**Kick-off memo: low-cost robot vacuum with a mop pad**

Our client sells household goods online and wants a robot that vacuums and wipes hard floors in one pass. Buyers have small flats, little patience for set-up and a tight budget. This is a cheap product, and cost decides between workable solutions. We plan 50,000 a year.

**Use**
- It cleans tile, laminate and lacquered wood. Carpets and thresholds are outside its job.
- It takes up dust, hair and fluff, including dirt up to 15 mm out from its sides along skirtings.
- It wipes a strip at least 200 mm wide behind the suction.
- It finds its own way out from walls and furniture. No map, app or remote control is expected, and a random path will do.
- It must not go over a stair edge, whichever way it travels.

**Targets**
- Height at most 85 mm, to pass under furniture.
- Plan at most 330 x 330 mm, everything included.
- Mass at most 1.3 kg.
- Travel speed at least 0.2 m/s.
- One hour of cleaning per charge, at a rated 13 W.
- Room for at least 200 ml of dirt, with a payload of 0.1 kg.
- Recharging within 8 hours from the client's stock adapter: 10 V ±5%, 0.5 A, 5.5 x 2.1 mm barrel plug.

**Ownership**
- Emptying, and changing whatever wears or clogs in cleaning, needs no tools.
- With the dirt container out, a child's test finger of 8.6 mm must not reach a moving fan.
- It travels by parcel post in a single carton. It must work after a 0.8 m drop in that carton, since each failure on arrival costs us a return.
- Hair and jams must not destroy the drive.

Processes and suppliers are open. Please show the main alternatives you considered and say plainly which targets are missed or untested.

---

**What the brief asks of the machine**

At about 1.07 kg the robot weighs 10.5 N. I plan 40% of that, 4.2 N, on the driven wheels and assume a tyre friction of 0.8. The hard cases are a blocked body, a jammed wheel, a stair edge and the parcel drop.

**Decisions**

1. **One motor drives and steers.**
   - The usual layout has two geared wheel motors and a sprung bumper with switches. It fits in 330 mm, but needs a second motor, gearbox and bridge, and a moving bumper.
   - Instead, a vertical shaft drives two wheels on one axle through a bevel pair, in a turret that swivels freely.
   - When the body is blocked, the shaft's torque loads one tyre more than the other. That tyre slips, and the turret swings to a new heading.
   - No wire crosses the swivel.

2. **Drag must stay below the turret's own threshold.**
   - A drag F puts F x 19/1.4 = 13.6F N mm on the turret. With a 46 mm track, one tyre carries F/2 + 13.6F/46 = 0.80F.
   - That tyre slips at 4.2/2 x 0.8 = 1.7 N, so the turret swings at about 2.1 N of drag.

3. **The mop floats.**
   - If the cloth carried the tail, it would drag with about 6.3 N x 0.6 = 3.8 N and the robot would keep swivelling.
   - So two 30 mm rollers carry the tail. The mop plate slides on four hooks, 1 mm down and 1.5 mm up, with only its own 0.5 N on the cloth. It drags with 0.3 N.

4. **The bin reaches over the fan.**
   - A fan stacked on the bin would need 19 mm under the bin, 47 for the bin and 46 for the fan: 112 mm against 85.
   - The bin therefore stands in front, with a shallow tail over the fan's inlet. It lifts out upward under a lid.
   - Two foam gaskets, at mouth and fan, are each squeezed 1.4 of 5 mm when the lid shuts.
   - A silicone flap keeps dirt in when the bin is lifted.

5. **Gear train.**
   - Three spur stages of 16 to 56 teeth and a bevel pair of 15 to 21 give 3.5³ x 1.4 = 60. At 7,500 rpm the wheels turn at 125 rpm, and 38 mm tyres give 0.25 m/s.
   - The tyres slip at 4.2 x 0.8 x 19 = 64 N mm; the drive is rated for 100.
   - If hair locks both wheels and turret, a current limit holds the torque to 180 N mm. The output mesh then carries 180/1.4/14 = 9.2 N, or 9.2/(3 x 0.5 x 0.3) = 20 MPa at the tooth root.
   - The bevel pinion sees about 38 MPa, the highest in the train. Moist PA6 yields at some 45 MPa, so the margin is thin. If jams bend its teeth, the current limit must come down toward the rated 100 N mm, which gives 21 MPa.

6. **Swivel bearing.**
   - An 8 mm acetal neck turns in a sleeve 16 mm long with 0.15 mm of play. A nylon washer takes the weight, and an E-clip keeps the turret in when the robot is lifted.
   - The neck bears the shaft only at its foot, so its tilt can't pinch the shaft.

7. **Two brushes feed the mouth.**
   - Each stands 97.5 mm from the centre line and reaches 51 mm, which is 18 mm past the body.
   - Their inner sides sweep backward. They leave 93 mm between them, the length of the nozzle's opening.
   - Round belts from the gearbox drive them and slip in a jam, so brushes need no motor of their own.

8. **Fan.**
   - A 66 mm impeller at 13,000 rpm has a tip speed of 45 m/s. I estimate 2.8 L/s, still to be tested.
   - The exhaust passes over the fan motor and out through the rear grille.
   - The inlet grille's openings are at most 5.4 mm wide.

9. **Energy.**
   - Two protected 18650 cells hold 7.4 V x 2.2 Ah = 16.3 Wh and weigh 92 g. At 1.8 Ah they would hold 13.3 Wh, which is 1.02 h at 13 W and leaves nothing for ageing or for the controller's stop at 6.6 V. Six AA nickel cells would hold about as much at some 160 g.
   - The cells lie beside the turret, where their weight adds grip.
   - The adapter leaves 9.15 V behind the board's input diode at worst; the charger starts at 9.0 V.

10. **Stairs.** Five infrared pairs look at the floor: one at the nose, four near the corners. The nose pair is 53 mm ahead of the axle. A missing floor reverses the drive until the next bump swings the turret.

**How each family is made at 50,000 a year**

- Housings, bin, lid, brush bodies, mop plate: ABS, injection moulded, with draft and snap hooks formed through windows. The bin and its cover are transparent.
- Turret, gearbox cover, most gears: acetal, since most of them run on steel. Motor pinion, bevel pinion and output gear: PA6, to pair unlike plastics. Only the two gears between motor pinion and output gear mesh acetal on acetal.
- Rollers, wheel hubs, impeller: PP. Tyres: TPE moulded over the hubs. Inlet flap: moulded silicone.
- Axle, turret shaft, brush spindles: cold-headed steel with rolled knurls. Each knurled end is thinner than the bores it must pass.
- Gaskets, felt, cloth, label: die-cut. Boards: FR4, machine-placed.
- Bought: two 370-size motors, cells, belts, sintered bushes, pins, tufts, hook-and-loop tape, switch, jack, connectors and screws.

**Leads**

- Battery, fan, drive, thermistor and sensor leads plug into the main board over the turret. The four motor, battery and thermistor plugs all differ, so none fits another's socket.
- Forks in the base hold the side and link leads below the belts and outside the bin's pocket.

**Building it up, and opening it again**

1. Press bushes into the base; fit spindles and brush pulleys.
2. Press crown gear and wheels on the axle. Close the turret round axle and shaft, pass its neck through the base and clip it.
3. Strap in the cells.
4. Fit the gearbox case with its motor, drop in the gears, lay the belts on from above and screw on the cover.
5. Fit rollers, nozzle, sensors, grille, fan and main board; plug in the leads.
6. Close the shell with six screws from below. Add bin, lid, brushes and mop.

Brushes, cloth and filter come off by hand. The six case screws give access to the cells. Belts and gears lie under the gearbox cover, which has four more.

**Verdicts against the brief**

| Target | Verdict |
|---|---|
| Height 85 mm | Met: 73.8, over the lid's hinge |
| Plan 330 x 330 mm | Met: 297 over the tufts, 279 long |
| Mass 1.3 kg | Met by estimate: 1.07 kg |
| Speed 0.2 m/s | Met by calculation: 0.25 |
| One hour at 13 W | Met by calculation with new cells: 7.4 x 2.2/13 = 1.25 h. One hour takes 13/16.3 = 80% of the charge, so a fifth is left for the stop at 6.6 V and for ageing. To be confirmed by a timed run |
| 200 ml, 0.1 kg | Met: more than 230 ml ahead of the filter; load to be tested |
| Recharge in 8 h | To be tested: the charger takes 0.45 of the adapter's 0.5 A, which makes 2.2/0.45 = 4.9 h plus the taper, and it stops at 6 h. At 0.4 A the cells would take 2.2/0.4 = 5.5 h before the taper |
| Dirt 15 mm out | Met in reach: 18 mm |
| Wiping 200 mm | Met: 236 mm of pile |
| Dust, hair, fluff | To be tested. Coarse grit will stay behind |
| Finding its way out | To be tested on slippery and grippy floors |
| Stair edge, forward | To be tested: I estimate a stop in 20 of the 53 mm |
| Stair edge, backing or swinging | Missed: the rear sensors sit no further back than the roller axes, so the rollers can drop first. Once the robot has stopped, its centre of gravity is still some 44 mm inside the edge, but it may hang there. Backing askew is missed too, up to about 38°: the pairs stand 30 mm outside the rollers, and 30 x tan 38° - 3.5 = 20 mm. When the nose swings sideways, the front corner pairs look 103 mm out from the turret's axis, which is to be tested; but one roller then moves backward, and near an edge it can drop too. The rear pairs must sit behind the roller axes by more than the 20 mm it takes to stop, where the roller holders' rear screws now stand. How the holders are held without those screws, and how the sensor boards fit between holder and grille, has still to be worked out. The rollers can't make room by moving forward: they would meet the mop's bar, and the tyres would lose grip |
| Child's finger | Met: 5.4 mm openings against 8.6 |
| Emptying and changes without tools | Met for bin, filter, brushes and cloth. Missed for worn tyres, rollers, belts and cells, which lie behind screws. The rollers gather hair and must snap in from below. Springy seats for their pins, which now rest on only 2.5 mm at each end in stiff pods, have still to be worked out. Question to the client: may tyres, belts and cells keep their screws? |
| Hair and jams | Current limit and slipping belts; to be tested |
| 0.8 m parcel drop | To be tested, once the carton and its padding are designed. I would watch the neck's clip groove, where 1.1 mm of wall remains |
| Cost | Not costed. Parts, tools and assembly at 50,000 a year have still to be priced, for this layout and for the one with two wheel motors |

Two trade-offs remain. Coverage is random, and after a stair only a bump gives a new heading.

The model that follows doesn't yet have rear sensors behind the roller axes or rollers that snap in. Both hold up its release, as do the costing, the client's answer, every test the table leaves open, a trial backing up to a stair, and a timed run and full charge.

design.py (build123d, millimetres) builds the pieces and their assembly, and ends with product, the parts list, where each made piece names the folder of its shop programs. Its other words: bodies: what moves as one, the first standing still; joins: how the copies of a body hold; joints: a tree, each at 0 in the pose drawn; after: joints that move first; holds_by: the pair that keeps a setting, or hand, or load; lifted: off the floor for this move; flexible: thin and springy; stops: copies that meet at the end of a range; couples: gears, screws, belts and cables; rolls: how it runs on the floor; cables: drawn only; order: each copy with the way it comes from, and how far; show: about six seconds of the product at work; comes_out: pulls right out; along: threaded on before the wire is fixed; in_place: wound, tied or threaded where it sits; limbs: a latch, tab or flap that bends as part of its piece; yearly: how many are made in a year; spec: the ratings, loads, sizes and flows of such a product; drives: what moves each axis; tools: tool points with their payload. Part 1 of 3:

FILE: design.py
"""Robot vacuum with a bump-and-go turret, two side brushes and a mop cloth. It stands on its wheels, nose toward -y."""
from functools import cache
from math import acos, asin, atan2, cos, degrees, hypot, pi, radians, sin, sqrt, tan

from build123d import *


SIDES = (-1, 1)
WALL, THIN, RIB = 2.2, 1.6, 1.1  # side walls, inner walls, tips of ribs
DRAFT, RIB_DRAFT = 1, 0.5

# Screws for plastics: diameter, length
SMALL_SCREW, SCREW, CASE_SCREW, FAN_SCREW = (2.2, 6.5), (2.6, 8), (2.9, 9.5), (2.9, 22)

# Body: four bows with round corners; the sole ends short of the tail
WIDTH, LENGTH = 260, 279
NOSE_R, SIDE_R, TAIL_R, NOSE_CORNER, TAIL_CORNER = 240, 465, 220, 88, 78
SOLE_INSET, SOLE_TAIL, SOLE_TAIL_R, SOLE_CORNER = 0.6, 135.3, 320, 75
SOLE, DECK, SEAM, CEILING, TOP = 10, 12, 26, 68, 70  # heights over the floor
LAP, SHOULDER, SHELL_DRAFT = 2, 10, 2
TOWERS = [(s * x, y) for x, y in ((74.3, -105.5), (112, 1.5), (63.7, 114.4)) for s in SIDES]
TOWER_BORE, TOWER_TOP = 8.4, 52
SKIDS, SKID_D, SKID_TIP_D, SKID_Z = [(s * 28, -27.5) for s in SIDES], 17, 10, 5.5
GRILLE_HALF, VENTS, VENT_PITCH, VENT_W, VENT_Z = 82, 36, 4.45, 2.3, (13, 22)
LABEL_AT, LABEL_SIZE, LABEL_T = (-78, -77), (54, 27), 0.2

# Turret
TURRET_Y, WELL_D, BEAD_D, ROOF_RIB = -80, 75, 80, ((20, 10), (20, 30))
WELL_TOP, DRUM_TOP, SLEEVE_TOP = 40, 42, 50
WHEEL_D, WHEEL_W, TRACK, TREAD_RIBS, TREAD_SEAM, RIM_D = 38, 15, 46, 60, 0.4, 31
AXLE_Z = WHEEL_D / 2
TURRET_D, TURRET_W, BARREL_D, BARREL_FLAT, TURRET_SCREW_Y, COVER_FLANGE = 44, 30, 26, 12.5, 16, 3.4
TURRET_H, NECK_D, NECK_TOP, WASHER_T, SHAFT_LAND = 13.5, 8, 56.5, 1.6, 5
TURRET_PEGS = [(s * 8, s * 16) for s in SIDES]
SHAFT_D, AXLE_L, SHAFT_L, PIN_D, HUB_SEAT = 3, 58, 42, 2, 7.5
END_D, CROWN_SEAT_D, AXLE_COLLAR, DRIVER_AF, DRIVER_L = 2.5, 3.5, (5, 1.2), 5, 3  # a knurl stands 0.25 over its seat, and so passes the next bore
PRESS, PLAY, BEARING_PLAY = 0.08, 0.2, 0.15  # on the diameter, in moulded bores; the pressed seats of all shafts are knurled
BEVEL_M, BEVEL_PINION, BEVEL_CROWN, BEVEL_FACE = 0.8, 15, 21, 3.2
PINION_BACK, PINION_END, CROWN_BACK, CROWN_END = 9.2, TURRET_H - 2.1, 8.4, TURRET_W / 2 - 3.7  # backs of the teeth and ends of the hubs, from the cones' apex
SHAFT_Z, DRIVER_Z = AXLE_Z + 5.5, NECK_TOP + 0.1

# Gearbox: the train climbs forward from the motor, and the belts lie on top; places are measured from the turret's axis
MODULE, PINION, WHEEL, BACKLASH, GEAR_W = 0.5, 16, 56, 0.09, 3
CENTRES = MODULE * (PINION + WHEEL) / 2
SECOND_AT, FIRST_AT, MOTOR_AT, REVERSE_AT = (0, CENTRES), (0, 2 * CENTRES), (0, 3 * CENTRES), (MODULE * WHEEL, 0)
MOTOR_Z, GEAR_STEP, CLUSTER_H, PULLEY_HUB_H, PULLEY_W, BELT_Z = 48, 3.4, 6.6, 6.2, 4.2, 62.4
FIRST_Z, SECOND_Z, OUTPUT_Z = (MOTOR_Z + THIN + 0.4 + k * GEAR_STEP for k in range(3))
MOTOR_PINION_Z, PULLEY_Z = FIRST_Z - 0.1, BELT_Z - PULLEY_W / 2
GEAR_POSTS, GEAR_PIN_L, PIN_GRIP = [(FIRST_AT, FIRST_Z - 0.1), (SECOND_AT, SECOND_Z - 0.1), (REVERSE_AT, OUTPUT_Z - 0.1)], 16, 6.5
CASE_HALF, CASE_TOP, HOOD_TOP, HOOD_END, LUG_Z = 17, 60.2, 66.4, 28, 48
COVER_BEARINGS = [((0, 0), OUTPUT_Z + PULLEY_HUB_H, HOOD_TOP, SHAFT_D + BEARING_PLAY), (REVERSE_AT, OUTPUT_Z + PULLEY_HUB_H, HOOD_TOP, PIN_D + PLAY),
                  (SECOND_AT, SECOND_Z + CLUSTER_H, HOOD_TOP, PIN_D + PLAY), (FIRST_AT, FIRST_Z + CLUSTER_H, CASE_TOP, PIN_D + PLAY)]  # place, top of the hub, top of the roof, bore
CASE_LUGS = [((-19, -10.5), 29), ((43.5, -14.8), 136), ((-21.5, 28.5), 0), ((21.5, 28.5), 180)]  # place, way to the wall
DRIVE_PULLEY_R, BRUSH_PULLEY_R, BELT_D = 10, 12, 2
MOTOR_D, MOTOR_L, MOTOR_SHAFT, MOTOR_HOLES = 24.4, 30.8, 8.5, 17  # 370 can motor: two M3 holes in its face, two solder lugs on its end cap
TAB_L, TAB_W, TAB_PITCH, LOCK_T = 3.5, 2, 18, 0.5

# Side brushes
BRUSH_X, BRUSH_Y, RECESS_D, BRUSH_TURN = 97.5, -34.5, 49, {-1: 0, 1: 21}
BRUSHES = [(s * BRUSH_X, BRUSH_Y) for s in SIDES]
HUB_D, CAP_D, CAP_BOSS_D, CAP_WINDOW, CAP_HOOK_R = 44, 39, 16, (7, 4.5), 14.8
TUFTS, TUFT_D, TUFT_REACH, TUFT_FAN = 8, 3.6, 51, 26
CAP_Z = SKID_Z  # the caps hang no lower than the skids
HUB_Z, CAP_CATCH_Z, RECESS_TOP, SPINDLE_Z, CLICK_Z = (CAP_Z + rise for rise in (8, 12.3, 16, 9, 4.1))
TUFT_ROOT_R, TUFT_ROOT_Z, TUFT_SLOPE = CAP_D / 2 - 2.4, HUB_Z - 2.2, 25  # unbent, the tips would lie 4.5 under the floor
SPINDLE_D, SPINDLE_L, PULLEY_SEAT_D, BUSH_D, BUSH_L = 4, 52, 3.4, 7, 4
HEX_AF, HEX_L, GROOVE_D, GROOVE_L, HEAD_L, CLICK_W = 6, 3, 4.8, 2, 6.5, 2.8  # the spindle's head and the arms that click on it
BUSH_Z = (RECESS_TOP - 0.3, PULLEY_Z - 0.2 - BUSH_L)

# Suction nozzle: ovals with bowed sides round two end centres
MOUTH_Y, OVAL_SPAN, OVAL_BOW = 12, 80, 1.5
RIM_R, NOZZLE_R, NOZZLE_FLAT_R, THROAT_R, MOUTH_W = 23.3, 20, 8.7, 6.6, 10
NOZZLE_Z, PLINTH_Z, NOZZLE_SEAT_Z, NOZZLE_SCREW_X = 4, 15.5, 16, 56

# Rear rollers
ROLLER_X, ROLLER_Y, ROLLER_D, ROLLER_W, SLEEVE_D, SLEEVE_L = 83, 88, 30, 16, 6.5, 30
ROLLERS = [(s * ROLLER_X, ROLLER_Y) for s in SIDES]
POD_D, POD_W, POD_FLAT_D, POD_FLAT_W, POCKET_R, POCKET_W, POD_RIM, CHEEK_DROP = 41.5, 37.4, 35.6, 33.6, 16.4, 19.6, 1.4, (0.6, 1.4)
POD_Z, HOLDER_Z, HOLDER_SCREW_Y, ROLLER_PIN_L = 5.5, 19, 21.6, 36

# Drop sensors: place and turn of each pair; a board's +y points inward
SENSORS = [Location((x, y, 0), a) for x, y, a in ((0, -132.7, 0), (-103, -97, -54), (103, -97, 54), (-113, 84.5, -116), (113, 84.5, 116))]
LENS_PITCH = 6
LENS_Z, SENSOR_Z, SENSOR_SIZE, SENSOR_MID = 15.5, 17.5, (26, 8), 1.4
SENSOR_SCREW, SENSOR_LEAD, LEAD_PITCH, PLUG_PITCH, BOARD_T = (9.5, SENSOR_MID), (-11, SENSOR_MID), 2.54, 2, 1.6

# Mop: the plate floats on its hooks, so that only its own weight, 0.5 N, lies on the cloth and the rollers carry the tail
MOP_W, MOP_FRONT, MOP_BAR, MOP_TONGUE, MOP_END, MOP_END_R = 241, 40.3, 25, 121.4, 132.4, 600
TAPE_W, BAR_TAPE_L, HOOK_TAPE_L, LOOP_TAPE_L, HOOK_WINDOW_L = 16, 234, 62, 38, 8
BAR_TAPE, TAPES = Location((BAR_TAPE_L / 2, 53.6, 0), 90), [Location((s * x, 65.5, 0)) for x in (22.5, 48.5) for s in SIDES]
MOP_HOOKS = [(Location((s * x, y, 0), a), wide) for x, y, a, wide in ((35, 120, 0, 5), (90, 57, 180, 8)) for s in SIDES]  # place, width of the window
KEEPER_Z, MOP_RISE, MOP_DROP, MOP_BARB, MOP_HOOK_T, MOP_BARB_BACK = 20, 1.5, 1, 1.4, 1.35, 25
CLOTH_W, CLOTH_FRONT, CLOTH_BAR, CLOTH_TONGUE, CLOTH_END, CLOTH_CORNER, CLOTH_NECK, HEM = 242, 44, 22, 118, 127.5, 35, 20, 3
PILE_T, BACKING_T, LOOP_T, HOOK_T = 3.8, 1, 0.5, 1
MOP_Z, MOP_TOP = PILE_T + BACKING_T + LOOP_T + HOOK_T / 2, SOLE - MOP_RISE
MOP_FLOOR = MOP_Z + 2

# Fan: the scroll blows down into a duct, over the motor, and through a walled room to the grille
FAN_Y, FAN_FLOOR, FAN_RIM, FAN_MOTOR_Z, FAN_SEAT = 90, 34, 46, 47, 52.6
IMPELLER_D, BACK_PLATE_D, BLADES, BLADE_TOP, IMPELLER_T, IMPELLER_GAP = 66, 54, 13, 48, 1.5, 1.5
PLATE_Z, RING_Z, RING_R = FAN_FLOOR + THIN + IMPELLER_GAP, FAN_RIM - 1.2 - IMPELLER_T, BACK_PLATE_D / 2 + 0.6
INLET_R, GRILLE_BARS, GRILLE_R, GRILLE_Z = 20, 18, 13.5, 56.8
SCROLL_R, SCROLL_STEP, OUTLET_END, TONGUE = 35, 2, 37.5, 135
FAN_POSTS = [(r * cos(radians(a)), r * sin(radians(a))) for r, a in ((39, 110), (41, 35), (43, -40), (45, -140))]
OUTLET_HOLE, ROOM_HALF, ROOM_FRONT, WIRE_NOTCH_Y = (-41.2, -24.5, 23.5, OUTLET_END - 0.8), 12 * VENT_PITCH, -38, 56
DUCT = [(-19, -3), (-43, 20), (-43, OUTLET_END + 0.6), (-5 * VENT_PITCH, OUTLET_END + 0.6), (-5 * VENT_PITCH, 26), (-5, 18)]

# Dust bin, filter and lid
BIN_HALF, BIN_FRONT, BIN_BACK, BIN_CORNER, BIN_WALL, BIN_DRAFT = 86, -4.5, 43.5, 12, 1.5, 0.75
BIN_Z, BIN_TAIL_Z, BIN_RIM, BIN_TAIL_R, BIN_LAND = 19.1, 56.2, 65, 25, 3
BIN_MID, COVER_HOOK_X, COVER_HOOK_W, COVER_CATCH_Z = (BIN_FRONT + BIN_BACK) / 2, BIN_HALF + 1, 14, 52
CHIMNEY_Z, FLAP_T, FLAP_SCREWS, FLAP_RIB_PITCH, FLAP_OPEN = 29.5, 1, [(x, 24) for x in (-35, 0, 35)], 20, 50
FLAP_HINGE, FLAP_HINGE_T, FLAP_PRESSED, COLLAR_D = (16.5, 20.5), 0.5, 0.8, 5.2
FILTER_W, FILTER_Y, FRAME_T, FELT_T, GASKET_T = 92, 33, 2.4, 2, 5
FILTER_H = BIN_RIM - BIN_Z - BIN_WALL
BIN_ROOM, SHELF_HALF, SHELF_Z = 2, 44, 54.8
GUIDE_X, GUIDE_PLAY, GUIDE_RAMP, MOUTH_PLAY, MOUTH_LEAD = 62, 0.35, (40, 46.5), 0.6, 0.6
GRIP_WELLS, GRIP_SIZE, GRIP_DEPTH = [(s * 16, 15.5) for s in SIDES], (20, 24), 11
OVERTRAVEL = 0.4  # room under lid and bin, so that the catch always gets home
LID_HALF, LID_INSET, LID_GAP, LID_Z, LID_SKIN, LID_OPEN = 92, 18.5, 0.4, 67, 1.8, 181.4
HINGE_Y, HINGE_Z, KNUCKLE_R, KNUCKLE_L, LUG_L, HINGE_PIN_L = -12.5, 71.4, 2.4, 10, 6, 16
CATCH_Y, CATCH_W, CATCH_T, CATCH_BEND_Z, CATCH_OPEN = LENGTH / 2 - LID_INSET, 14, 1.7, 52, 6.5
LIP_Y, LIP_Z, BARB = CATCH_Y + 5.2, 64.9, 1

# Electrics
CELL_D, CELL_L, CAN_L, CELL_Z, CELLS = 18.6, 68, 66.8, 23, [(s * 59, -70) for s in SIDES]  # IEC 18650 with its protection board
STRAPS = [(x, y) for (x, _), y in zip(CELLS, (-82, -69))]  # where a screwdriver passes the belts
STRAP_W, STRAP_SCREW_X, PAD_SIZE, BEAD_SIZE = 12, 14.2, (10, 14, 2.5), (3, 4, 2)
BEAD_AT = (STRAPS[1][0], STRAPS[1][1] - STRAP_W / 2, CELL_Z + CELL_D / 2)
PANEL_Z, PANEL_T, PANEL_SIZE = 66.8, 2, (60, 21)
BOARD_Y, BOARD_Z, BOARD_SIZE, BOARD_SCREWS = -114, 49.7, (104, 30), [(s * 26, 9.5) for s in SIDES]
SWITCH_AT, JACK_AT, LAMP_AT, CHARGE_LAMP_AT, SWITCH_PINS, JACK_PINS = (0, -2), (-20, -3), (17, -6.2), (17, 2.2), 7, 5
BOARD_TOP = BOARD_Z + BOARD_T
BATTERY_PLUG, DRIVE_PLUG, FAN_PLUG, BEAD_PLUG = (-45.5, 10.5), (34.5, 10.5), (45, 10.5), (17, 11.6)  # JST XH 2-way, PH 2-way, XH 3-way and ZH 2-way: none fits another's socket
SENSOR_PLUGS = [(-33, -11), (-45.5, 2), (45.5, 2), (-35.5, 10.5), (35.5, 2)]  # JST PH 3-way
POWER_PITCH, BEAD_PITCH, WIRE_X, CELL_WIRE_X, LINK_Y, WIRE_BEND = 2.5, 1.5, 96, 82, -11, 3.4  # the bend's radius in wire diameters
WIRE_FORKS = [(Location((s * x, y, 0), a), gap, top) for s in SIDES
              for x, y, a, gap, top in ((WIRE_X, 40, 0, 3.1, 26), (WIRE_X, 20, 0, 3.1, 26), (CELL_WIRE_X, -68, 0, 3.3, 37), (30, LINK_Y, 90, 1.5, 26))]


# ---------------------------------------------------------------- features that mouldings share

def lean(height, angle=DRAFT):
    return abs(height) * tan(radians(angle))


def polar(r, angle):
    return r * cos(radians(angle)), r * sin(radians(angle))


def shifted(points, x=0, y=0):
    return [(px + x, py + y) for px, py in points]


def pilot(screw):
    return round(0.78 * screw[0], 1)


def clearance(screw):
    return screw[0] + 0.3


def drafted(sketch, z0, z1, draft=DRAFT, mode=Mode.ADD):
    """Extrudes a sketch from height z0 to z1; it narrows on the way."""
    faces = [f if f.normal_at().Z > 0 else -f for f in sketch.faces()]
    solid = extrude(faces, abs(z1 - z0), taper=draft, mode=Mode.PRIVATE)
    return add(Pos(0, 0, z0) * (solid if z1 > z0 else solid.mirror(Plane.XY)), mode=mode)


def blended(*levels, mode=Mode.ADD):
    """A ruled loft through (sketch, height) levels."""
    return add(loft([Pos(0, 0, z) * sketch for sketch, z in levels], ruled=True, mode=Mode.PRIVATE), mode=mode)


def revolved(*points, rounds=(), mode=Mode.ADD):
    """Revolves (radius, height) points about z; rounds gives (point's index, fillet radius)."""
    with BuildSketch() as profile:
        Polygon(*points, align=None)
        for k, r in rounds:
            fillet(profile.vertices().sort_by_distance(points[k])[0], r)
    return add(revolve(Plane.XZ * profile.sketch, Axis.Z, mode=Mode.PRIVATE), mode=mode)


def bored(d, z0, z1):
    revolved((0, z0), (d / 2, z0), (d / 2, z1), (0, z1), mode=Mode.SUBTRACT)


def cored(d, z0, z1, land=0):
    """A moulded bore of diameter d at z0; after a straight land it widens toward z1."""
    start = z0 + (land if z1 > z0 else -land)
    revolved((0, z0), (d / 2, z0), *([(d / 2, start)] if land else []), (d / 2 + lean(z1 - start, 0.6), z1), (0, z1), mode=Mode.SUBTRACT)


def lead_in(d, z, way, size=0.3):
    """Chamfers the mouth of a bore that opens at height z toward way (1 up, -1 down)."""
    revolved((0, z), (d / 2 + size, z), (d / 2, z - way * size), (0, z - way * size), mode=Mode.SUBTRACT)


def boss(screw, root, tip, floor=None):
    """A screw boss with its cored pilot hole and lead-in."""
    r, hole, floor, way = screw[0] + 0.1, pilot(screw) / 2, root if floor is None else floor, 1 if tip > root else -1
    revolved((0, root), (r + lean(tip - root, RIB_DRAFT), root), (r, tip), (0, tip))
    revolved((0, floor), (hole - min(lean(tip - floor, RIB_DRAFT), 0.15), floor), (hole, tip - way * 0.3), (hole + 0.3, tip), (0, tip), mode=Mode.SUBTRACT)


def ribs(lines, root, tip, thick=RIB):
    """Drafted ribs along (start, end) lines."""
    grow = 2 * lean(tip - root, RIB_DRAFT)
    solids = []
    for (x0, y0), (x1, y1) in lines:
        place = Location(((x0 + x1) / 2, (y0 + y1) / 2, 0), degrees(atan2(y1 - y0, x1 - x0)))
        long = hypot(x1 - x0, y1 - y0)
        solids.append(Solid.make_loft([(place * Pos(0, 0, z) * Face.make_rect(long + g, thick + g)).outer_wire() for z, g in ((root, grow), (tip, 0))], True))
    add(solids)


def fence(corners, root, tip):
    """A drafted wall that runs through corners."""
    def foot(thick):
        with BuildSketch() as s:
            with BuildLine():
                FilletPolyline(*corners, radius=2)
                offset(amount=thick / 2)
            make_face()
        return s.sketch
    return loft([Pos(0, 0, root) * foot(RIB + 2 * lean(tip - root, RIB_DRAFT)), Pos(0, 0, tip) * foot(RIB)], ruled=True, mode=Mode.PRIVATE)


@cache
def plate(w, h, r=0, at=(0, 0)):
    with BuildSketch() as s:
        with Locations(at):
            RectangleRounded(w, h, r) if r else Rectangle(w, h)
    return s.sketch


def span(x0, x1, y0, y1, r=0):
    return plate(x1 - x0, y1 - y0, r, ((x0 + x1) / 2, (y0 + y1) / 2))


def slot(long, wide, at=(0, 0), angle=0):
    with BuildSketch() as s:
        with Locations(at):
            SlotOverall(long, wide, rotation=angle)
    return s.sketch


def flatted(d, w, r, y=0):
    """A circle with two flats."""
    with BuildSketch() as s:
        with Locations((0, y)):
            Circle(d / 2)
        Rectangle(w, 2 * d, mode=Mode.INTERSECT)
        fillet(s.vertices(), r)
    return s.sketch


@cache
def snap_hook(width, reach, barb=0.7, thick=1.2, back=31):
    """An arm that rises from the origin, with a barb toward +y that starts at reach; both its slopes lead."""
    face, tip, crest = lean(reach, RIB_DRAFT), reach + 3 * barb + 0.5, reach + lean(barb, back)
    with BuildPart() as hook:
        with BuildSketch(Plane.YZ):
            Polygon((-thick, 0), (0, 0), (face, reach), (barb, crest), (barb, crest + 0.5), (0, tip), (lean(tip, RIB_DRAFT) - thick, tip), align=None)
        extrude(amount=width / 2, both=True)
        drafted(plate(width, 6 * thick), 0, tip, RIB_DRAFT, Mode.INTERSECT)
    return hook.part


# ---------------------------------------------------------------- body

@cache
def outline(inset=0, z=SEAM):
    """The body's plan at a height between sole and seam."""
    low = (SEAM - z) / (SEAM - SOLE)
    inset += low * SOLE_INSET
    tail, corner = LENGTH / 2 + low * (SOLE_TAIL - LENGTH / 2), TAIL_CORNER + low * (SOLE_CORNER - TAIL_CORNER)
    tail_r = 1 / (low / SOLE_TAIL_R + (1 - low) / TAIL_R)
    with BuildSketch() as plan:
        with Locations((0, NOSE_R - LENGTH / 2)):
            Circle(NOSE_R - inset)
        with Locations((0, tail - tail_r)):
            Circle(tail_r - inset, mode=Mode.INTERSECT)
        for s in SIDES:
            with Locations(Location((s * (WIDTH / 2 - SIDE_R), 0, 0), 90)):
                Circle(SIDE_R - inset, mode=Mode.INTERSECT)
        fillet(plan.vertices().sort_by(Axis.Y)[:2], NOSE_CORNER - inset)
        fillet(plan.vertices().sort_by(Axis.Y)[-2:], corner - inset)
    return plan.sketch


def flank(inset, z0, z1, mode=Mode.ADD):
    return blended((outline(inset, z0), z0), (outline(inset, z1), z1), mode=mode)


def grille_notch(inset=0):
    with BuildPart() as notch:
        drafted(span(inset - GRILLE_HALF, GRILLE_HALF - inset, 110, LENGTH / 2 + 5), SEAM + LAP, DECK)
    return notch.part


@cache
def oval(r, bow=OVAL_BOW):
    a = OVAL_SPAN / 2
    tilt = 2 * atan2(bow, a)
    x, y = a + r * sin(tilt), r * cos(tilt)
    with BuildSketch() as s:
        with BuildLine():
            for k in SIDES:
                ThreePointArc((k * x, k * y), (0, k * (r + bow)), (-k * x, k * y))
                ThreePointArc((k * x, -k * y), (k * (a + r), 0), (k * x, k * y))
        make_face()
    return s.sketch


def pocket_plans(grow=0):
    """The rooms of a roller and of its sleeve."""
    return flatted(2 * (POCKET_R + grow), POCKET_W + 2 * grow, 2 + grow), plate(SLEEVE_L + 1 + 2 * grow, SLEEVE_D + 1.7 + 2 * grow, 0.6 + grow)


def pod_cheeks():
    rim, (inner, outer) = POCKET_W / 2 + POD_RIM, CHEEK_DROP
    with BuildPart() as cheeks:
        with BuildSketch(Plane.XZ.offset(-POD_D / 2)):
            Polygon((rim, POD_Z), (rim + 0.3, POD_Z + inner), (POD_W / 2, POD_Z + outer), (POD_W / 2, POD_Z), align=None)
            mirror(about=Plane.YZ)
        extrude(amount=POD_D)
    return cheeks.part


@cache
def make_base():
    well, recess, bore, neck = WELL_D / 2, RECESS_D / 2, TOWER_BORE / 2, (NECK_D + BEARING_PLAY) / 2
    with BuildPart() as base:
        # tray with the lip of the lap joint and the notch for the grille
        flank(0, SOLE, SEAM)
        fillet(base.edges().group_by(Axis.Z)[0], 1)
        drafted(outline(1.2), SEAM, SEAM + LAP, 0)
        blended((outline(WALL, DECK), DECK), (outline(WALL), SEAM), (outline(WALL), SEAM + LAP), mode=Mode.SUBTRACT)
        add(grille_notch(), mode=Mode.SUBTRACT)

        # turret well: bead, drum, sleeve for the neck, bosses for gearbox and board
        with Locations((0, TURRET_Y)):
            sleeve = AXLE_Z + TURRET_H + WASHER_T
            revolved((0, SOLE - 1.5), (BEAD_D / 2, SOLE - 1.5), (BEAD_D / 2, SOLE + 1), (well + 2, SOLE + 1), (well + 1.4, DRUM_TOP), (6.3, DRUM_TOP), (6.1, SLEEVE_TOP), (0, SLEEVE_TOP),
                     rounds=((1, 1.2), (4, 1)))
            revolved((0, SOLE - 2), (well + 1.3, SOLE - 2), (well, SOLE - 0.7), (well - 0.6, WELL_TOP), (6.4, WELL_TOP), (6.2, sleeve), (neck + 0.4, sleeve),
                     (neck, sleeve + 0.4), (neck, SLEEVE_TOP), (0, SLEEVE_TOP), rounds=((3, 1),), mode=Mode.SUBTRACT)
            ribs([ROOF_RIB], WELL_TOP, WELL_TOP - 0.5, 1.4)
            ribs([(polar(5.8, a), polar(14, a)) for a in range(30, 360, 60)], WELL_TOP, sleeve + 0.9)
            for xy, _ in CASE_LUGS:
                with Locations(xy):
                    root = DRUM_TOP if hypot(*xy) < well else DECK
                    if root == DECK:
                        ribs([((-3.4, 0), (3.4, 0)), ((0, -3.4), (0, 3.4))], DECK, DRUM_TOP)
                    boss(SMALL_SCREW, root, LUG_Z, DRUM_TOP)
        with Locations((0, BOARD_Y)):
            with Locations(*BOARD_SCREWS):
                boss(SCREW, DRUM_TOP, BOARD_Z)
            ribs([((s * 9, 3), (s * 14, 3)) for s in SIDES], DRUM_TOP, BOARD_Z)
            ribs([line for s in SIDES for line in (((s * 44 - 3, -8), (s * 44 + 3, -8)), ((s * 44, -11), (s * 44, -5)))], DECK, BOARD_Z)

        # brush recesses, each under a tower with two bush seats; the spindle's head and pulley keep the bushes on their shoulders
        with Locations(*BRUSHES):
            top, seat = PULLEY_Z - 0.5, (BUSH_D - 0.04) / 2
            revolved((0, DECK), (recess + 2, DECK), (recess + 1.8, RECESS_TOP + 2), (5.55, RECESS_TOP + 2), (5.15, top), (0, top), rounds=((2, 2),))
            revolved((0, SOLE), (recess, SOLE), (recess - 0.2, RECESS_TOP), (seat + 0.3, RECESS_TOP), (seat, RECESS_TOP + 0.3), (seat, BUSH_Z[0] + BUSH_L), (3.1, BUSH_Z[0] + BUSH_L),
                     (2.8, BUSH_Z[1]), (seat, BUSH_Z[1]), (seat, top - 0.3), (seat + 0.3, top), (0, top), rounds=((2, 0.8),), mode=Mode.SUBTRACT)
            ribs([(polar(5, a), polar(12, a)) for a in (45, 135, 225, 315)], RECESS_TOP + 2, DRUM_TOP)

        # skid cones with blanked tips
        with Locations(*SKIDS):
            revolved((0, SKID_Z + 0.3), (SKID_TIP_D / 2 - 0.7, SKID_Z + 0.3), (SKID_TIP_D / 2 - 0.6, SKID_Z), (SKID_TIP_D / 2, SKID_Z), (SKID_D / 2, SOLE), (0, SOLE))
            revolved((0, SKID_Z + 2.2), (SKID_TIP_D / 2 - 0.8, SKID_Z + 2.2), (SKID_D / 2 - 1, DECK), (0, DECK), mode=Mode.SUBTRACT)

        # seat of the nozzle: rim, plinth for the bin's gasket, two screw seats
        with Locations((0, MOUTH_Y)):
            blended((oval(RIM_R - 0.9), SOLE - 1.5), (oval(RIM_R - 0.2), SOLE - 0.9), (oval(RIM_R), SOLE))
            blended((oval(NOZZLE_R + 1), SOLE - 1.5), (oval(NOZZLE_R + 0.4), SOLE - 0.9), (oval(NOZZLE_R + 0.3), SOLE), mode=Mode.SUBTRACT)
            drafted(oval(THROAT_R + 3.7), DECK, PLINTH_Z)
            with Locations(*[(s * NOZZLE_SCREW_X, 0) for s in SIDES]):
                revolved((0, DECK), (4.2, DECK), (4.1, NOZZLE_SEAT_Z), (0, NOZZLE_SEAT_Z))
                revolved((0, SOLE), (2.6, SOLE), (2.5, NOZZLE_SEAT_Z - THIN), (0, NOZZLE_SEAT_Z - THIN), mode=Mode.SUBTRACT)
                bored(clearance(SMALL_SCREW), SOLE, NOZZLE_SEAT_Z)
            drafted(oval(THROAT_R + 1.9), SOLE, PLINTH_Z - 1.8, mode=Mode.SUBTRACT)
        blended((mouth_plan(MOUTH_PLAY), PLINTH_Z - 1.8), (mouth_plan(MOUTH_PLAY), PLINTH_Z - MOUTH_LEAD), (mouth_plan(MOUTH_PLAY + MOUTH_LEAD), PLINTH_Z), mode=Mode.SUBTRACT)
        ribs([((s * 70, BIN_FRONT + 5), (s * 70, BIN_BACK - 5)) for s in SIDES], DECK, BIN_Z - OVERTRAVEL, 1.3)

        # roller pods: a rim between sloping cheeks, pocket, slots for the pin, bosses for the holder
        with Locations(*ROLLERS):
            blended((flatted(POD_FLAT_D, POD_FLAT_W, 2), POD_Z), (flatted(POD_D, POD_W, 3, -1.3), SOLE))
            add(pod_cheeks(), mode=Mode.SUBTRACT)
            for plan in pocket_plans(THIN + 0.1):
                drafted(plan, DECK, HOLDER_Z)
            drafted(plate(ROLLER_PIN_L + 3.6, SHAFT_D + 3.4, 1), DECK, HOLDER_Z)
            ribs([((0, -HOLDER_SCREW_Y), (0, HOLDER_SCREW_Y))], DECK, HOLDER_Z)
            with Locations(*[(0, s * HOLDER_SCREW_Y) for s in SIDES]):
                boss(SMALL_SCREW, DECK, HOLDER_Z)
            for plan in pocket_plans():
                drafted(plan, HOLDER_Z, POD_Z, mode=Mode.SUBTRACT)
            drafted(plate(ROLLER_PIN_L + 0.5, SHAFT_D + 0.15), HOLDER_Z, (ROLLER_D - SHAFT_D) / 2, mode=Mode.SUBTRACT)
            with GridLocations(27, 16.8, 2, 2):
                revolved((0, POD_Z + 2.8), (1.5, POD_Z + 2.8), (1.6, DECK), (0, DECK), mode=Mode.SUBTRACT)

        # towers for the case screws
        with Locations(*TOWERS):
            narrow = bore - lean(TOWER_TOP - SOLE, 0.6)
            revolved((0, DECK), (bore + THIN, DECK), (narrow + THIN, TOWER_TOP + 1), (3.5, TOWER_TOP + 1), (3.2, TOWER_TOP), (0, TOWER_TOP))
            revolved((0, SOLE), (bore, SOLE), (narrow, TOWER_TOP - 2), (0, TOWER_TOP - 2), mode=Mode.SUBTRACT)
            bored(clearance(CASE_SCREW), TOWER_TOP - 2, TOWER_TOP)

        # drop sensors: a closed sleeve up to the board for each lens, so that no light passes between them, and a boss
        with Locations(*SENSORS):
            drafted(span(-LENS_PITCH - 0.4, LENS_PITCH + 0.4, -4.6, 3.4, 1), DECK, SENSOR_Z)
            with GridLocations(LENS_PITCH, 0, 2, 1):
                revolved((0, SOLE), (2.1, SOLE), (1.7, SOLE + 1.6), (1.62, LENS_Z - 1), (2.1, LENS_Z - 1), (2.25, SENSOR_Z), (0, SENSOR_Z), mode=Mode.SUBTRACT)
            with Locations(SENSOR_SCREW):
                boss(SMALL_SCREW, DECK, SENSOR_Z, DECK - 0.2)

        # cell cradles
        with Locations(*CELLS):
            ribs([((-8, y), (8, y)) for y in (-25, 25)], DECK, CELL_Z - 3, 1.3)
            with Locations((0, 0, CELL_Z)):
                Cylinder((CELL_D + PLAY) / 2, CELL_L, rotation=(90, 0, 0), mode=Mode.SUBTRACT)
            ribs([((-5, s * (CAN_L / 2 + 1.1)), (5, s * (CAN_L / 2 + 1.1))) for s in SIDES], DECK, CELL_Z - 4, THIN)
        with Locations(*STRAPS), GridLocations(2 * STRAP_SCREW_X, 0, 2, 1):
            boss(SCREW, DECK, CELL_Z)

        # fan: hollow posts, duct, walls of the exhaust room with a notch for the leads, guides that also back the grille
        with Locations((0, FAN_Y)):
            with Locations(*FAN_POSTS):
                step = FAN_RIM + THIN - FAN_SCREW[1] - 1
                revolved((0, DECK), (3.9, DECK), (3.7, step), (0, step))
                revolved((0, SOLE), (2.3, SOLE), (2.1, step - THIN), (0, step - THIN), mode=Mode.SUBTRACT)
                boss(FAN_SCREW, step, FAN_FLOOR)
            for corners in (DUCT, [(-ROOM_HALF, OUTLET_END), (-ROOM_HALF, ROOM_FRONT), (ROOM_HALF, ROOM_FRONT), (ROOM_HALF, OUTLET_END)]):
                add(fence(corners, DECK, FAN_FLOOR - 0.2))
        drafted(plate(4, 3.8, 0, (ROOM_HALF, WIRE_NOTCH_Y)), FAN_FLOOR, FAN_FLOOR - 5.5, mode=Mode.SUBTRACT)
        ribs([((x, start), (x, end)) for x, start, end in ((-5 * VENT_PITCH, FAN_Y + OUTLET_END, 131.6), (0, 116, 132.4), (5 * VENT_PITCH, 116, 131.6))], DECK, SEAM - 4)

        # keepers in which the mop plate's hooks slide, forks for the wires
        for place, wide in MOP_HOOKS:
            with Locations(place):
                drafted(span(-wide / 2 - 2.1, wide / 2 + 2.1, -4.4, 2.25, 0.8), DECK, KEEPER_Z)
                drafted(span(-wide / 2 - 0.5, wide / 2 + 0.5, -2.8, 0.65), SOLE, KEEPER_Z, mode=Mode.SUBTRACT)
        for place, gap, top in WIRE_FORKS:
            with Locations(place):
                ribs([((s * (gap + RIB) / 2, -3), (s * (gap + RIB) / 2, 3)) for s in SIDES], DECK, top)
    return base.part


@cache
def make_rear_grille():
    with BuildPart() as grille:
        flank(0, DECK, SEAM)
        drafted(outline(1.2), SEAM, SEAM + LAP, 0)
        blended((outline(WALL, DECK), DECK), (outline(WALL), SEAM), (outline(WALL), SEAM + LAP), mode=Mode.SUBTRACT)
        with BuildPart():
            flank(WALL / 2, DECK + 2, SEAM - 2)
            flank(WALL + 0.8, DECK + 2, SEAM - 2, Mode.SUBTRACT)
            Box(2 * GRILLE_HALF - 6, 2 * LENGTH, 2 * TOP, mode=Mode.SUBTRACT)
        add(grille_notch(0.1), mode=Mode.INTERSECT)
        # tabs behind the base's wall
        with BuildPart():
            flank(WALL + 0.15, DECK + 2, SEAM - 2)
            flank(WALL + THIN, DECK + 2, SEAM - 2, Mode.SUBTRACT)
            drafted(span(-GRILLE_HALF - 4, GRILLE_HALF + 4, 100, LENGTH), DECK, SEAM, 0, Mode.INTERSECT)
            Box(2 * GRILLE_HALF - 6, 2 * LENGTH, 2 * TOP, mode=Mode.SUBTRACT)
        with Locations((0, LENGTH / 2, sum(VENT_Z) / 2)), GridLocations(VENT_PITCH, 0, VENTS, 1):
            Box(VENT_W, 60, VENT_Z[1] - VENT_Z[0], mode=Mode.SUBTRACT)
    return grille.part


@cache
def lid_plan(inset=0):
    with BuildSketch() as s:
        add(outline(LID_INSET + inset))
        add(span(inset - LID_HALF, LID_HALF - inset, HINGE_Y + inset, LENGTH), mode=Mode.INTERSECT)
        fillet([v for v in s.vertices() if v.Y > 0 and abs(v.X) > LID_HALF - inset - 0.1], 30 - inset)
    return s.sketch


def bin_box(grow=0):
    return span(-BIN_HALF - grow, BIN_HALF + grow, BIN_FRONT - grow, BIN_BACK + grow, BIN_CORNER + grow)


def bin_tail(grow=0, half=BIN_TAIL_R):
    with BuildSketch() as s:
        end = FAN_Y + BIN_TAIL_R + grow
        add(span(-half - grow, half + grow, BIN_BACK - 4, end))
        fillet(s.vertices().group_by(Axis.Y)[-1], half + grow - 0.5)
    return s.sketch


def knuckle(x, length, root, bore):
    """An eye of the lid's hinge that stands on the height root."""
    with BuildPart() as eye:
        with BuildSketch(Plane.YZ.offset(x)), Locations((HINGE_Y, HINGE_Z)):
            Circle(KNUCKLE_R)
            Polygon((-KNUCKLE_R, 0), (-KNUCKLE_R - 0.05, root - HINGE_Z), (KNUCKLE_R + 0.05, root - HINGE_Z), (KNUCKLE_R, 0), align=None)
            Circle(bore / 2, mode=Mode.SUBTRACT)
        extrude(amount=length / 2, both=True)
        drafted(plate(length, 4 * KNUCKLE_R, 0, (x, HINGE_Y)), LID_Z, HINGE_Z + 2 * KNUCKLE_R, RIB_DRAFT, Mode.INTERSECT)
    return eye.part


@cache
def make_top_shell():
    floor, edge, scoop = LID_Z - OVERTRAVEL, LID_HALF + LID_GAP, CATCH_W / 2 + 5
    panel = (0, BOARD_Y + SWITCH_AT[1])
    eyes = [(s * (LID_HALF - KNUCKLE_L / 2), HINGE_Y) for s in SIDES]
    ends = [(s * (BIN_HALF + 2), BIN_MID) for s in SIDES]
    with BuildPart() as shell:
        drafted(outline(), SEAM, TOP, SHELL_DRAFT)
        fillet(shell.edges().group_by(Axis.Z)[-1], SHOULDER)
        with BuildPart(mode=Mode.SUBTRACT) as room:
            drafted(outline(WALL), SEAM, CEILING, SHELL_DRAFT)
            fillet(room.edges().group_by(Axis.Z)[-1], SHOULDER - 2)
            drafted(span(-scoop - 2, scoop + 2, FAN_Y + BIN_TAIL_R, LENGTH), CEILING, LIP_Z, mode=Mode.SUBTRACT)
        drafted(outline(1.05), SEAM, SEAM + LAP + 0.1, 0, Mode.SUBTRACT)

        # bosses for the case screws
        with Locations(*TOWERS):
            ribs([((-5.5, 0), (5.5, 0)), ((0, -5.5), (0, 5.5))], CEILING + 0.5, TOWER_TOP + 6, 1)
            boss(CASE_SCREW, CEILING + 0.5, TOWER_TOP, LIP_Z)

        # walls of the lid's recess, of the bin's pocket and of the shelf over the fan
        drafted(lid_plan(-LID_GAP - 2), CEILING, LIP_Z)
        drafted(bin_box(BIN_ROOM + THIN), LIP_Z, DECK + 1, BIN_DRAFT)
        drafted(bin_tail(BIN_ROOM + THIN, SHELF_HALF), LIP_Z, SHELF_Z - THIN)
        with Locations(*eyes):
            drafted(plate(KNUCKLE_L + 2 * LID_GAP + 4, 2 * KNUCKLE_R + 4.6), CEILING, LIP_Z)
        with Locations(*ends):
            drafted(plate(7 + 2 * THIN, COVER_HOOK_W + 11 + 2 * THIN, 2), LIP_Z, COVER_CATCH_Z - 5 - THIN)

        # their rooms, with notches for the knuckles and for the hooks of the bin's cover
        drafted(lid_plan(-LID_GAP), TOP, floor, mode=Mode.SUBTRACT)
        drafted(bin_box(BIN_ROOM), floor, DECK, BIN_DRAFT, Mode.SUBTRACT)
        drafted(bin_tail(BIN_ROOM, SHELF_HALF), floor, SHELF_Z, mode=Mode.SUBTRACT)
        with Locations((0, FAN_Y)):
            bored(2 * BIN_TAIL_R + 1.6, SHELF_Z - THIN, SHELF_Z)
        with Locations(*eyes):
            drafted(plate(KNUCKLE_L + 2 * LID_GAP, 2 * KNUCKLE_R + 0.8), TOP, floor, mode=Mode.SUBTRACT)
        with Locations(*ends):
            drafted(plate(7, COVER_HOOK_W + 11, 0.5), floor, COVER_CATCH_Z - 5, mode=Mode.SUBTRACT)

        # six ribs centre the bin before its mouth reaches the gasket
        with BuildPart():
            sides = [((s * GUIDE_X, y + way * (BIN_ROOM + 0.3)), (s * GUIDE_X, y - way)) for s in SIDES for y, way in ((BIN_FRONT, -1), (BIN_BACK, 1))]
            ribs(sides + [((s * (BIN_HALF + BIN_ROOM + 0.3), BIN_MID), (s * (BIN_HALF - 1), BIN_MID)) for s in SIDES], DECK + 1, GUIDE_RAMP[1] - 0.3)
            blended(*[(bin_box(GUIDE_PLAY - lean(BIN_RIM - BIN_LAND - z, BIN_DRAFT)), z) for z in (DECK, GUIDE_RAMP[0])], (bin_box(BIN_ROOM), GUIDE_RAMP[1]), mode=Mode.SUBTRACT)

        # finger scoop with the catch's slot, and the hinge's lugs
        drafted(span(-scoop, scoop, CATCH_Y - 2, LENGTH), TOP, floor, mode=Mode.SUBTRACT)
        drafted(span(-CATCH_W / 2 - 0.8, CATCH_W / 2 + 0.8, CATCH_Y - 2.1, LIP_Y), LIP_Z, floor, 0, Mode.SUBTRACT)
        add([knuckle(s * (edge + LUG_L / 2), LUG_L, TOP - 1.2, PIN_D - 0.03) for s in SIDES])

        # sunk panel with openings for switch, jack and lamps
        drafted(plate(*[size + 2 * PANEL_T for size in PANEL_SIZE], 8 + PANEL_T, panel), CEILING, PANEL_Z - PANEL_T)
        drafted(plate(*PANEL_SIZE, 8, panel), TOP, PANEL_Z, 10, Mode.SUBTRACT)
        with Locations((0, BOARD_Y)):
            drafted(plate(22, 16, 1.5, SWITCH_AT), PANEL_Z - PANEL_T, PANEL_Z, 0, Mode.SUBTRACT)
            for at, d in ((JACK_AT, 9.4), (LAMP_AT, 6), (CHARGE_LAMP_AT, 6)):
                with Locations(at):
                    bored(d, PANEL_Z - PANEL_T, PANEL_Z)
    return shell.part


def catch_sides():
    """The catch's width, drafted both ways from the lid's rim."""
    with BuildPart() as sides:
        for end in (CATCH_BEND_Z - 5, HINGE_Z + 1):
            drafted(plate(CATCH_W, 30, 0, (0, CATCH_Y)), LID_Z, end, RIB_DRAFT)
    return sides.part


@cache
def make_lid():
    under, gap, face, ledge = TOP - LID_SKIN, 1.8, LIP_Y - 0.3, LIP_Z - 0.05
    near = CATCH_Y + lean(LID_Z - CATCH_BEND_Z)
    far = near + gap
    with BuildPart() as lid:
        drafted(lid_plan(), LID_Z, TOP)
        drafted(lid_plan(THIN), LID_Z, under, 0, Mode.SUBTRACT)
        eyes = [s * (LID_HALF - KNUCKLE_L / 2) for s in SIDES]
        with Locations(*[(x, HINGE_Y + 3) for x in eyes]):
            drafted(plate(KNUCKLE_L - 0.2, 5), LID_Z, under, 0)
        add([knuckle(x, KNUCKLE_L - 0.2, HINGE_Z - KNUCKLE_R, PIN_D + PLAY) for x in eyes])
        # ribs hold the bin on its gaskets close to hinge and catch, where the lid doesn't bow
        tail = FAN_Y + BIN_TAIL_R - 4
        ribs([((s * 76, BIN_FRONT + 2), (s * 76, BIN_FRONT + 10)) for s in SIDES] + [((-8, tail), (8, tail))], under, BIN_RIM + BIN_WALL, 1)
        # U-shaped spring catch; its tab lies flush in the scoop, and meets the lid's edge before it is overbent
        with BuildPart():
            with BuildSketch(Plane.YZ):
                with BuildLine():
                    Polyline((near - CATCH_T, CATCH_BEND_Z), (CATCH_Y - CATCH_T, LID_Z), (CATCH_Y - 0.05, LID_Z), (near, CATCH_BEND_Z))
                    ThreePointArc((near, CATCH_BEND_Z), (near + gap / 2, CATCH_BEND_Z - gap / 2), (far, CATCH_BEND_Z))
                    Polyline((far, CATCH_BEND_Z), (face - CATCH_T, ledge), (face - CATCH_T + 0.07, TOP), (face - 0.07, TOP), (face, ledge), (LIP_Y + BARB, ledge - 0.25),
                             (LIP_Y + BARB, ledge - 0.7), (face - 0.3, ledge - 3.2), (far + CATCH_T, CATCH_BEND_Z))
                    ThreePointArc((far + CATCH_T, CATCH_BEND_Z), (near + gap / 2, CATCH_BEND_Z - gap / 2 - CATCH_T), (near - CATCH_T, CATCH_BEND_Z))
                make_face()
            extrude(amount=CATCH_W / 2, both=True)
            add(catch_sides(), mode=Mode.INTERSECT)
    return lid.part


@cache
def make_nozzle():
    with BuildPart() as nozzle:
        blended((oval(NOZZLE_FLAT_R), NOZZLE_Z), (oval(NOZZLE_R), SOLE - 1.2), (oval(NOZZLE_R), SOLE))
        blended((oval(THROAT_R + THIN), NOZZLE_Z + 1.7), (oval(NOZZLE_R - THIN), SOLE), mode=Mode.SUBTRACT)
        drafted(oval(THROAT_R + THIN + 0.1), NOZZLE_Z + 1, PLINTH_Z - 2)
        drafted(oval(THROAT_R), NOZZLE_Z, PLINTH_Z, mode=Mode.SUBTRACT)
        # the front lip is eased to let dirt in
        drafted(span(-OVAL_SPAN / 2 - 3, OVAL_SPAN / 2 + 3, -NOZZLE_R, 0), NOZZLE_Z, NOZZLE_Z + 0.6, 10, Mode.SUBTRACT)
        with GridLocations(2 * NOZZLE_SCREW_X, 0, 2, 1):
            boss(SMALL_SCREW, SOLE - 1.7, NOZZLE_SEAT_Z - THIN, SOLE - 1.2)
    return nozzle.part


@cache
def make_label():
    with BuildPart() as label:
        with BuildSketch():
            RectangleRounded(*LABEL_SIZE, 1.5)
        extrude(amount=LABEL_T)
    return label.part


# ---------------------------------------------------------------- gears

def tooth_flank(module, teeth):
    """(radius, half angle) at the root, foot, middle and tip of a 20 degree involute tooth."""
    pitch = module * teeth / 2
    base, root, tip = pitch * cos(radians(20)), pitch - 1.25 * module, pitch + module
    involute = lambda r: tan(acos(base / r)) - acos(base / r)
    half = lambda r: degrees((pi * module - BACKLASH) / (4 * pitch) + involute(pitch) - involute(max(r, base)))
    foot = max(root, base)
    return [(r, half(r)) for r in (root, foot, (foot + tip) / 2, tip)]


def draw_tooth(flank_points, angle=0):
    """Draws one tooth into the open BuildLine; returns the two ends of its root."""
    left, right = ([polar(r, angle + s * a) for r, a in flank_points] for s in SIDES)
    for root, foot, middle, tip in (left, right):
        if root != foot:
            Line(root, foot)
        ThreePointArc(foot, middle, tip)
    Line(left[-1], right[-1])
    return left[0], right[0]


@cache
def spur(teeth, phase=0):
    points = tooth_flank(MODULE, teeth)
    with BuildSketch() as s:
        with BuildLine():
            roots = [draw_tooth(points, (k + phase) * 360 / teeth) for k in range(teeth)]
            for k in range(teeth):
                Line(roots[k - 1][1], roots[k][0])
        make_face()
    return s.sketch


def bevel_front(teeth, mate):
    """From the cones' apex to the gear's flat front."""
    return (1 - 2 * BEVEL_FACE / (BEVEL_M * hypot(teeth, mate))) * BEVEL_M * (mate / 2 - sin(atan2(teeth, mate)))


def bevel_gear(teeth, mate, back, hub_end, seat):
    """A straight bevel gear with its apex at the origin and its hub toward +z, to be pressed on a knurled seat."""
    cone = atan2(teeth, mate)
    distance = BEVEL_M * hypot(teeth, mate) / 2
    virtual = teeth / cos(cone)
    tip_r, root_slope = BEVEL_M * (teeth / 2 + cos(cone)), tan(cone - atan2(1.25 * BEVEL_M, distance))
    front = bevel_front(teeth, mate)
    with BuildSketch() as section:
        with BuildLine():
            ends = draw_tooth(tooth_flank(BEVEL_M, virtual))
            Polyline(ends[0], *[(x - 0.4, y) for x, y in ends], ends[1])
        make_face()
    heel = Plane((0, 0, distance / cos(cone)), (cos(cone), 0, -sin(cone)), (sin(cone), 0, cos(cone))) * section.face()
    tooth = Solid.make_loft([scale(heel, f, about=(0, 0, 0)).faces()[0].outer_wire() for f in (0.5, 1.3)], True)
    with BuildPart() as gear:
        revolved((0, 0), (back * root_slope, back), (0, back))
        with PolarLocations(0, teeth):
            add(tooth)
        revolved((0, front), (tip_r - 0.1, front), (tip_r, back), (0, back), mode=Mode.INTERSECT)
        revolved((0, back), (3.3, back), (3.2, hub_end), (0, hub_end))
        bored(seat - PRESS, 0, hub_end)
        lead_in(seat - PRESS, hub_end, 1, 0.1)
        lead_in(seat - PRESS, front, -1)
    return gear.part


@cache
def make_bevel_pinion():
    return bevel_gear(BEVEL_PINION, BEVEL_CROWN, PINION_BACK, PINION_END, END_D)


@cache
def make_crown_gear():
    return bevel_gear(BEVEL_CROWN, BEVEL_PINION, CROWN_BACK, CROWN_END, CROWN_SEAT_D)


@cache
def make_motor_pinion():
    """It is pressed on until the shaft's end meets the floor of its bore."""
    end = MOTOR_Z + MOTOR_SHAFT - MOTOR_PINION_Z
    with BuildPart() as pinion:
        extrude(spur(PINION, 0.5), GEAR_STEP)
        revolved((0, GEAR_STEP), (2.5, GEAR_STEP), (2.4, end + 1.2), (0, end + 1.2))
        bored(PIN_D - 0.05, 0, end)
        lead_in(PIN_D - 0.05, 0, -1)
    return pinion.part


def spur_wheel(hub):
    """A wheel that is cored from below, round a hub of that radius."""
    add(extrude(spur(WHEEL), GEAR_W, mode=Mode.PRIVATE))
    revolved((hub, 0), (hub + 0.2, GEAR_W - THIN), (11.6, GEAR_W - THIN), (11.8, 0), mode=Mode.SUBTRACT)


@cache
def make_cluster_gear():
    with BuildPart() as gear:
        spur_wheel(4)
        extrude(Pos(0, 0, GEAR_W) * spur(PINION, 0.5), CLUSTER_H - GEAR_W)
        bored(PIN_D + 0.12, 0, CLUSTER_H)
        lead_in(PIN_D + 0.12, 0, -1)
    return gear.part


def belt_groove(radius, z):
    with Locations((0, 0, z)):
        Torus(radius, BELT_D / 2 + 0.02, mode=Mode.SUBTRACT)
        revolved((radius, -0.95), (radius + 2, -1.4), (radius + 2, 1.4), (radius, 0.95), mode=Mode.SUBTRACT)


def pulley_gear(bore, hub):
    """A wheel with a pulley on top, over which the belt is laid after the train is in mesh."""
    top = PULLEY_Z + PULLEY_W - OUTPUT_Z
    with BuildPart() as gear:
        spur_wheel(hub)
        revolved((0, GEAR_W), (DRIVE_PULLEY_R + 1, GEAR_W), (DRIVE_PULLEY_R + 1, top), (0, top))
        belt_groove(DRIVE_PULLEY_R, BELT_Z - OUTPUT_Z)
        revolved((0, PULLEY_HUB_H), (hub - 0.1, PULLEY_HUB_H), (hub, GEAR_W), (DRIVE_PULLEY_R - 2.7, GEAR_W), (DRIVE_PULLEY_R - 2.6, top), (0, top), mode=Mode.SUBTRACT)
        bored(bore, 0, top)
        lead_in(bore, 0, -1)
    return gear.part


@cache
def make_output_gear():
    """It slips over the turret shaft on to its hexagon, and the cover keeps it there."""
    depth = DRIVER_Z + DRIVER_L - OUTPUT_Z
    with BuildPart() as gear:
        add(pulley_gear(SHAFT_D + 0.08, 4.3))
        with BuildSketch():
            RegularPolygon((DRIVER_AF + 0.1) / 2, 6, major_radius=False)
        extrude(amount=depth, mode=Mode.SUBTRACT)
        lead_in(DRIVER_AF + 0.3, 0, -1, 0.5)
        lead_in(SHAFT_D + 0.08, depth, -1)
    return gear.part


@cache
def make_reverse_gear():
    return pulley_gear(PIN_D + 0.12, 4)


# ---------------------------------------------------------------- gearbox

def case_plan(inset=0):
    wide = 2 * (CASE_HALF - inset)
    with BuildSketch() as s:
        add(slot(MOTOR_AT[1] + wide, wide, (0, MOTOR_AT[1] / 2), 90))
        add(span(0, REVERSE_AT[0], -wide / 2, wide / 2))
        with Locations(REVERSE_AT):
            Circle(wide / 2)
    return s.sketch


def lug_plan():
    with BuildSketch() as s:
        for (x, y), way in CASE_LUGS:
            add(slot(14, 7.8, shifted([polar(3.1, way)], x, y)[0], way))
    return s.sketch


def motor_seat(floor, face):
    """A dome that takes a 370 motor's can from below, with holes for its boss and screws."""
    r = MOTOR_D / 2
    revolved((0, floor), (r + 2, floor), (r + 1.8, face + THIN), (0, face + THIN), rounds=((2, 1),))
    revolved((0, floor), (r + 0.4, floor), (r + 0.2, face), (0, face), mode=Mode.SUBTRACT)
    bored(6.5, face, face + THIN)
    with GridLocations(MOTOR_HOLES, 0, 2, 1):
        bored(3.3, face, face + THIN)


def belt_heading(side):
    """Start, angle and length of the line between a belt's pulleys, from the turret's axis."""
    x, y = (0, 0) if side < 0 else REVERSE_AT
    dx, dy = side * BRUSH_X - x, BRUSH_Y - TURRET_Y - y
    return (x, y), degrees(atan2(dy, dx)), hypot(dx, dy)

def belt_window(side, inset=0):
    start, angle, _ = belt_heading(side)
    with BuildPart() as window:
        with Locations(Location((*start, 0), angle)):
            drafted(plate(26, 2 * (DRIVE_PULLEY_R + 2.6 - inset), 0, (20, 0)), DRUM_TOP + THIN, BELT_Z + 1.8)
    return window.part


def belt_tongue(side):
    """A piece of wall on the case, which shuts the cover's window up to the belt."""
    floor, top = DRUM_TOP + THIN, BELT_Z - 1.8
    with BuildPart() as tongue:
        drafted(case_plan(0.1), floor, top)
        drafted(case_plan(THIN), top, floor, 0.6, Mode.SUBTRACT)
        add(belt_window(side, 0.3), mode=Mode.INTERSECT)
    return tongue.part


@cache
def make_gearbox_case():
    floor = DRUM_TOP + THIN
    with BuildPart() as case:
        drafted(case_plan(), DRUM_TOP, floor, 0)
        drafted(lug_plan(), DRUM_TOP, floor, 0)
        add([belt_tongue(s) for s in SIDES])
        ribs([(FIRST_AT, (0, FIRST_AT[1] + 5))], floor, MOTOR_Z)
        with Locations(MOTOR_AT):
            motor_seat(DRUM_TOP, MOTOR_Z)
        # posts with blind holes, in which the pins bottom
        for at, top in GEAR_POSTS:
            with Locations(at):
                revolved((0, floor), (2.8, floor), (2.6, top), (0, top))
                cored(PIN_D - 0.03, top - PIN_GRIP, top, 4)
                lead_in(PIN_D + 0.03, top, 1)
                if top - PIN_GRIP - THIN > floor:
                    cored(2.4, top - PIN_GRIP - THIN, DRUM_TOP)
        bored(14, DRUM_TOP, floor)
        with Locations(*[at for at, _ in CASE_LUGS]):
            bored(4.85, DRUM_TOP, floor)
    return case.part


def cover_body(inset):
    """A hood over the pulleys; toward the motor it steps down under the lid's recess."""
    with BuildPart() as body:
        drafted(case_plan(inset), DRUM_TOP + THIN, HOOD_TOP - inset)
        drafted(span(-2 * CASE_HALF, 2 * CASE_HALF, HOOD_END - inset, 2 * MOTOR_AT[1]), HOOD_TOP, CASE_TOP - inset, mode=Mode.SUBTRACT)
    return body.part


@cache
def make_gearbox_cover():
    foot = DRUM_TOP + THIN
    with BuildPart() as cover:
        add(cover_body(0))
        drafted(lug_plan(), foot, LUG_Z + THIN)
        add(cover_body(THIN), mode=Mode.SUBTRACT)
        with Locations(*[at for at, _ in CASE_LUGS]):
            revolved((0, foot), (2.5, foot), (2.4, LUG_Z), (0, LUG_Z), mode=Mode.SUBTRACT)
            bored(clearance(SMALL_SCREW), LUG_Z, LUG_Z + THIN)
        add([belt_window(s) for s in SIDES], mode=Mode.SUBTRACT)
        # upper bearings, which also keep the gears down
        for at, hub, top, d in COVER_BEARINGS:
            with Locations(at):
                revolved((0, top - THIN), (3, top - THIN), (2.9, hub + 0.3), (0, hub + 0.3))
                cored(d, hub + 0.3, top, 2.5)
                lead_in(d, hub + 0.3, -1, 0.5)
    return cover.part


# ---------------------------------------------------------------- turret

@cache
def make_turret_body():
    """Its origin lies on the axle."""
    neck, top, groove = NECK_D / 2, NECK_TOP - AXLE_Z, SLEEVE_TOP + 0.2 - AXLE_Z
    with BuildPart() as body:
        drafted(flatted(TURRET_D, TURRET_W, 1), 0, 2.2)
        drafted(plate(TURRET_W - 0.2, BARREL_D, 2), 0, TURRET_H)
        ribs([((0, -TURRET_SCREW_Y), (0, TURRET_SCREW_Y))], 2, 8, 2)
        with GridLocations(0, 2 * TURRET_SCREW_Y, 1, 2):
            revolved((0, 2), (2.8, 2), (2.7, 8.5), (0, 8.5))
            cored(pilot(SCREW) - 0.1, 7, 0)
            lead_in(pilot(SCREW), 0, -1)
        drafted(plate(TURRET_W - 3.8, BARREL_D - 3.6, 0.6), 0, TURRET_H - 1.9, mode=Mode.SUBTRACT)
        # neck with the groove for an E-clip DIN 6799 6; it bears the shaft only at its foot, so that its own play can't pinch it
        revolved((0, TURRET_H), (neck, TURRET_H), (neck, groove), (3, groove), (3, groove + 0.9), (neck - 0.1, groove + 0.9), (neck - 0.1, groove + 2), (3, groove + 2.7), (3, top), (0, top))
        bored(SHAFT_D + BEARING_PLAY, 0, top)
        cored(SHAFT_D + 0.5, TURRET_H - 1.9 + SHAFT_LAND, top)
        lead_in(SHAFT_D + BEARING_PLAY, TURRET_H - 1.9 + SHAFT_LAND, 1, 0.15)
        with GridLocations(TURRET_W - 4.4, 0, 2, 1):
            drafted(plate(2.6, 7), TURRET_H - 1.9, 0, 0.5)
        Cylinder((SHAFT_D + BEARING_PLAY) / 2, TURRET_D, rotation=(0, 90, 0), mode=Mode.SUBTRACT)
        with Locations(*TURRET_PEGS):
            revolved((0, 0), (1.1, 0), (1.1, -1.2), (0.8, -1.5), (0, -1.5))
    return body.part


@cache
def make_turret_cover():
    with BuildPart() as cover:
        with Locations(Rot(0, 90, 0)):
            Cylinder(BARREL_D / 2, TURRET_W)
        split(bisect_by=Plane.XY, keep=Keep.BOTTOM)
        drafted(plate(TURRET_W - 0.1, TURRET_D), 0, -BARREL_FLAT, mode=Mode.INTERSECT)
        drafted(flatted(TURRET_D, TURRET_W, 1), 0, -COVER_FLANGE)
        with BuildPart(mode=Mode.SUBTRACT):
            Cylinder(BARREL_D / 2 - 1.8, TURRET_W, rotation=(0, 90, 0))
            drafted(plate(TURRET_W - 3.8, BARREL_D), 0, 1.7 - BARREL_FLAT, mode=Mode.INTERSECT)
        with GridLocations(TURRET_W - 4.4, 0, 2, 1):
            drafted(plate(2.6, 7), 1 - BARREL_FLAT, 0, 0.5)
        Cylinder((SHAFT_D + BEARING_PLAY) / 2, TURRET_D, rotation=(0, 90, 0), mode=Mode.SUBTRACT)
        with GridLocations(0, 2 * TURRET_SCREW_Y, 1, 2):
            bored(clearance(SCREW), -COVER_FLANGE, 0)
            bored(5.6, -COVER_FLANGE - 3, -2)
        with Locations(*TURRET_PEGS):
            bored(2.35, -1.8, 0)
    return cover.part
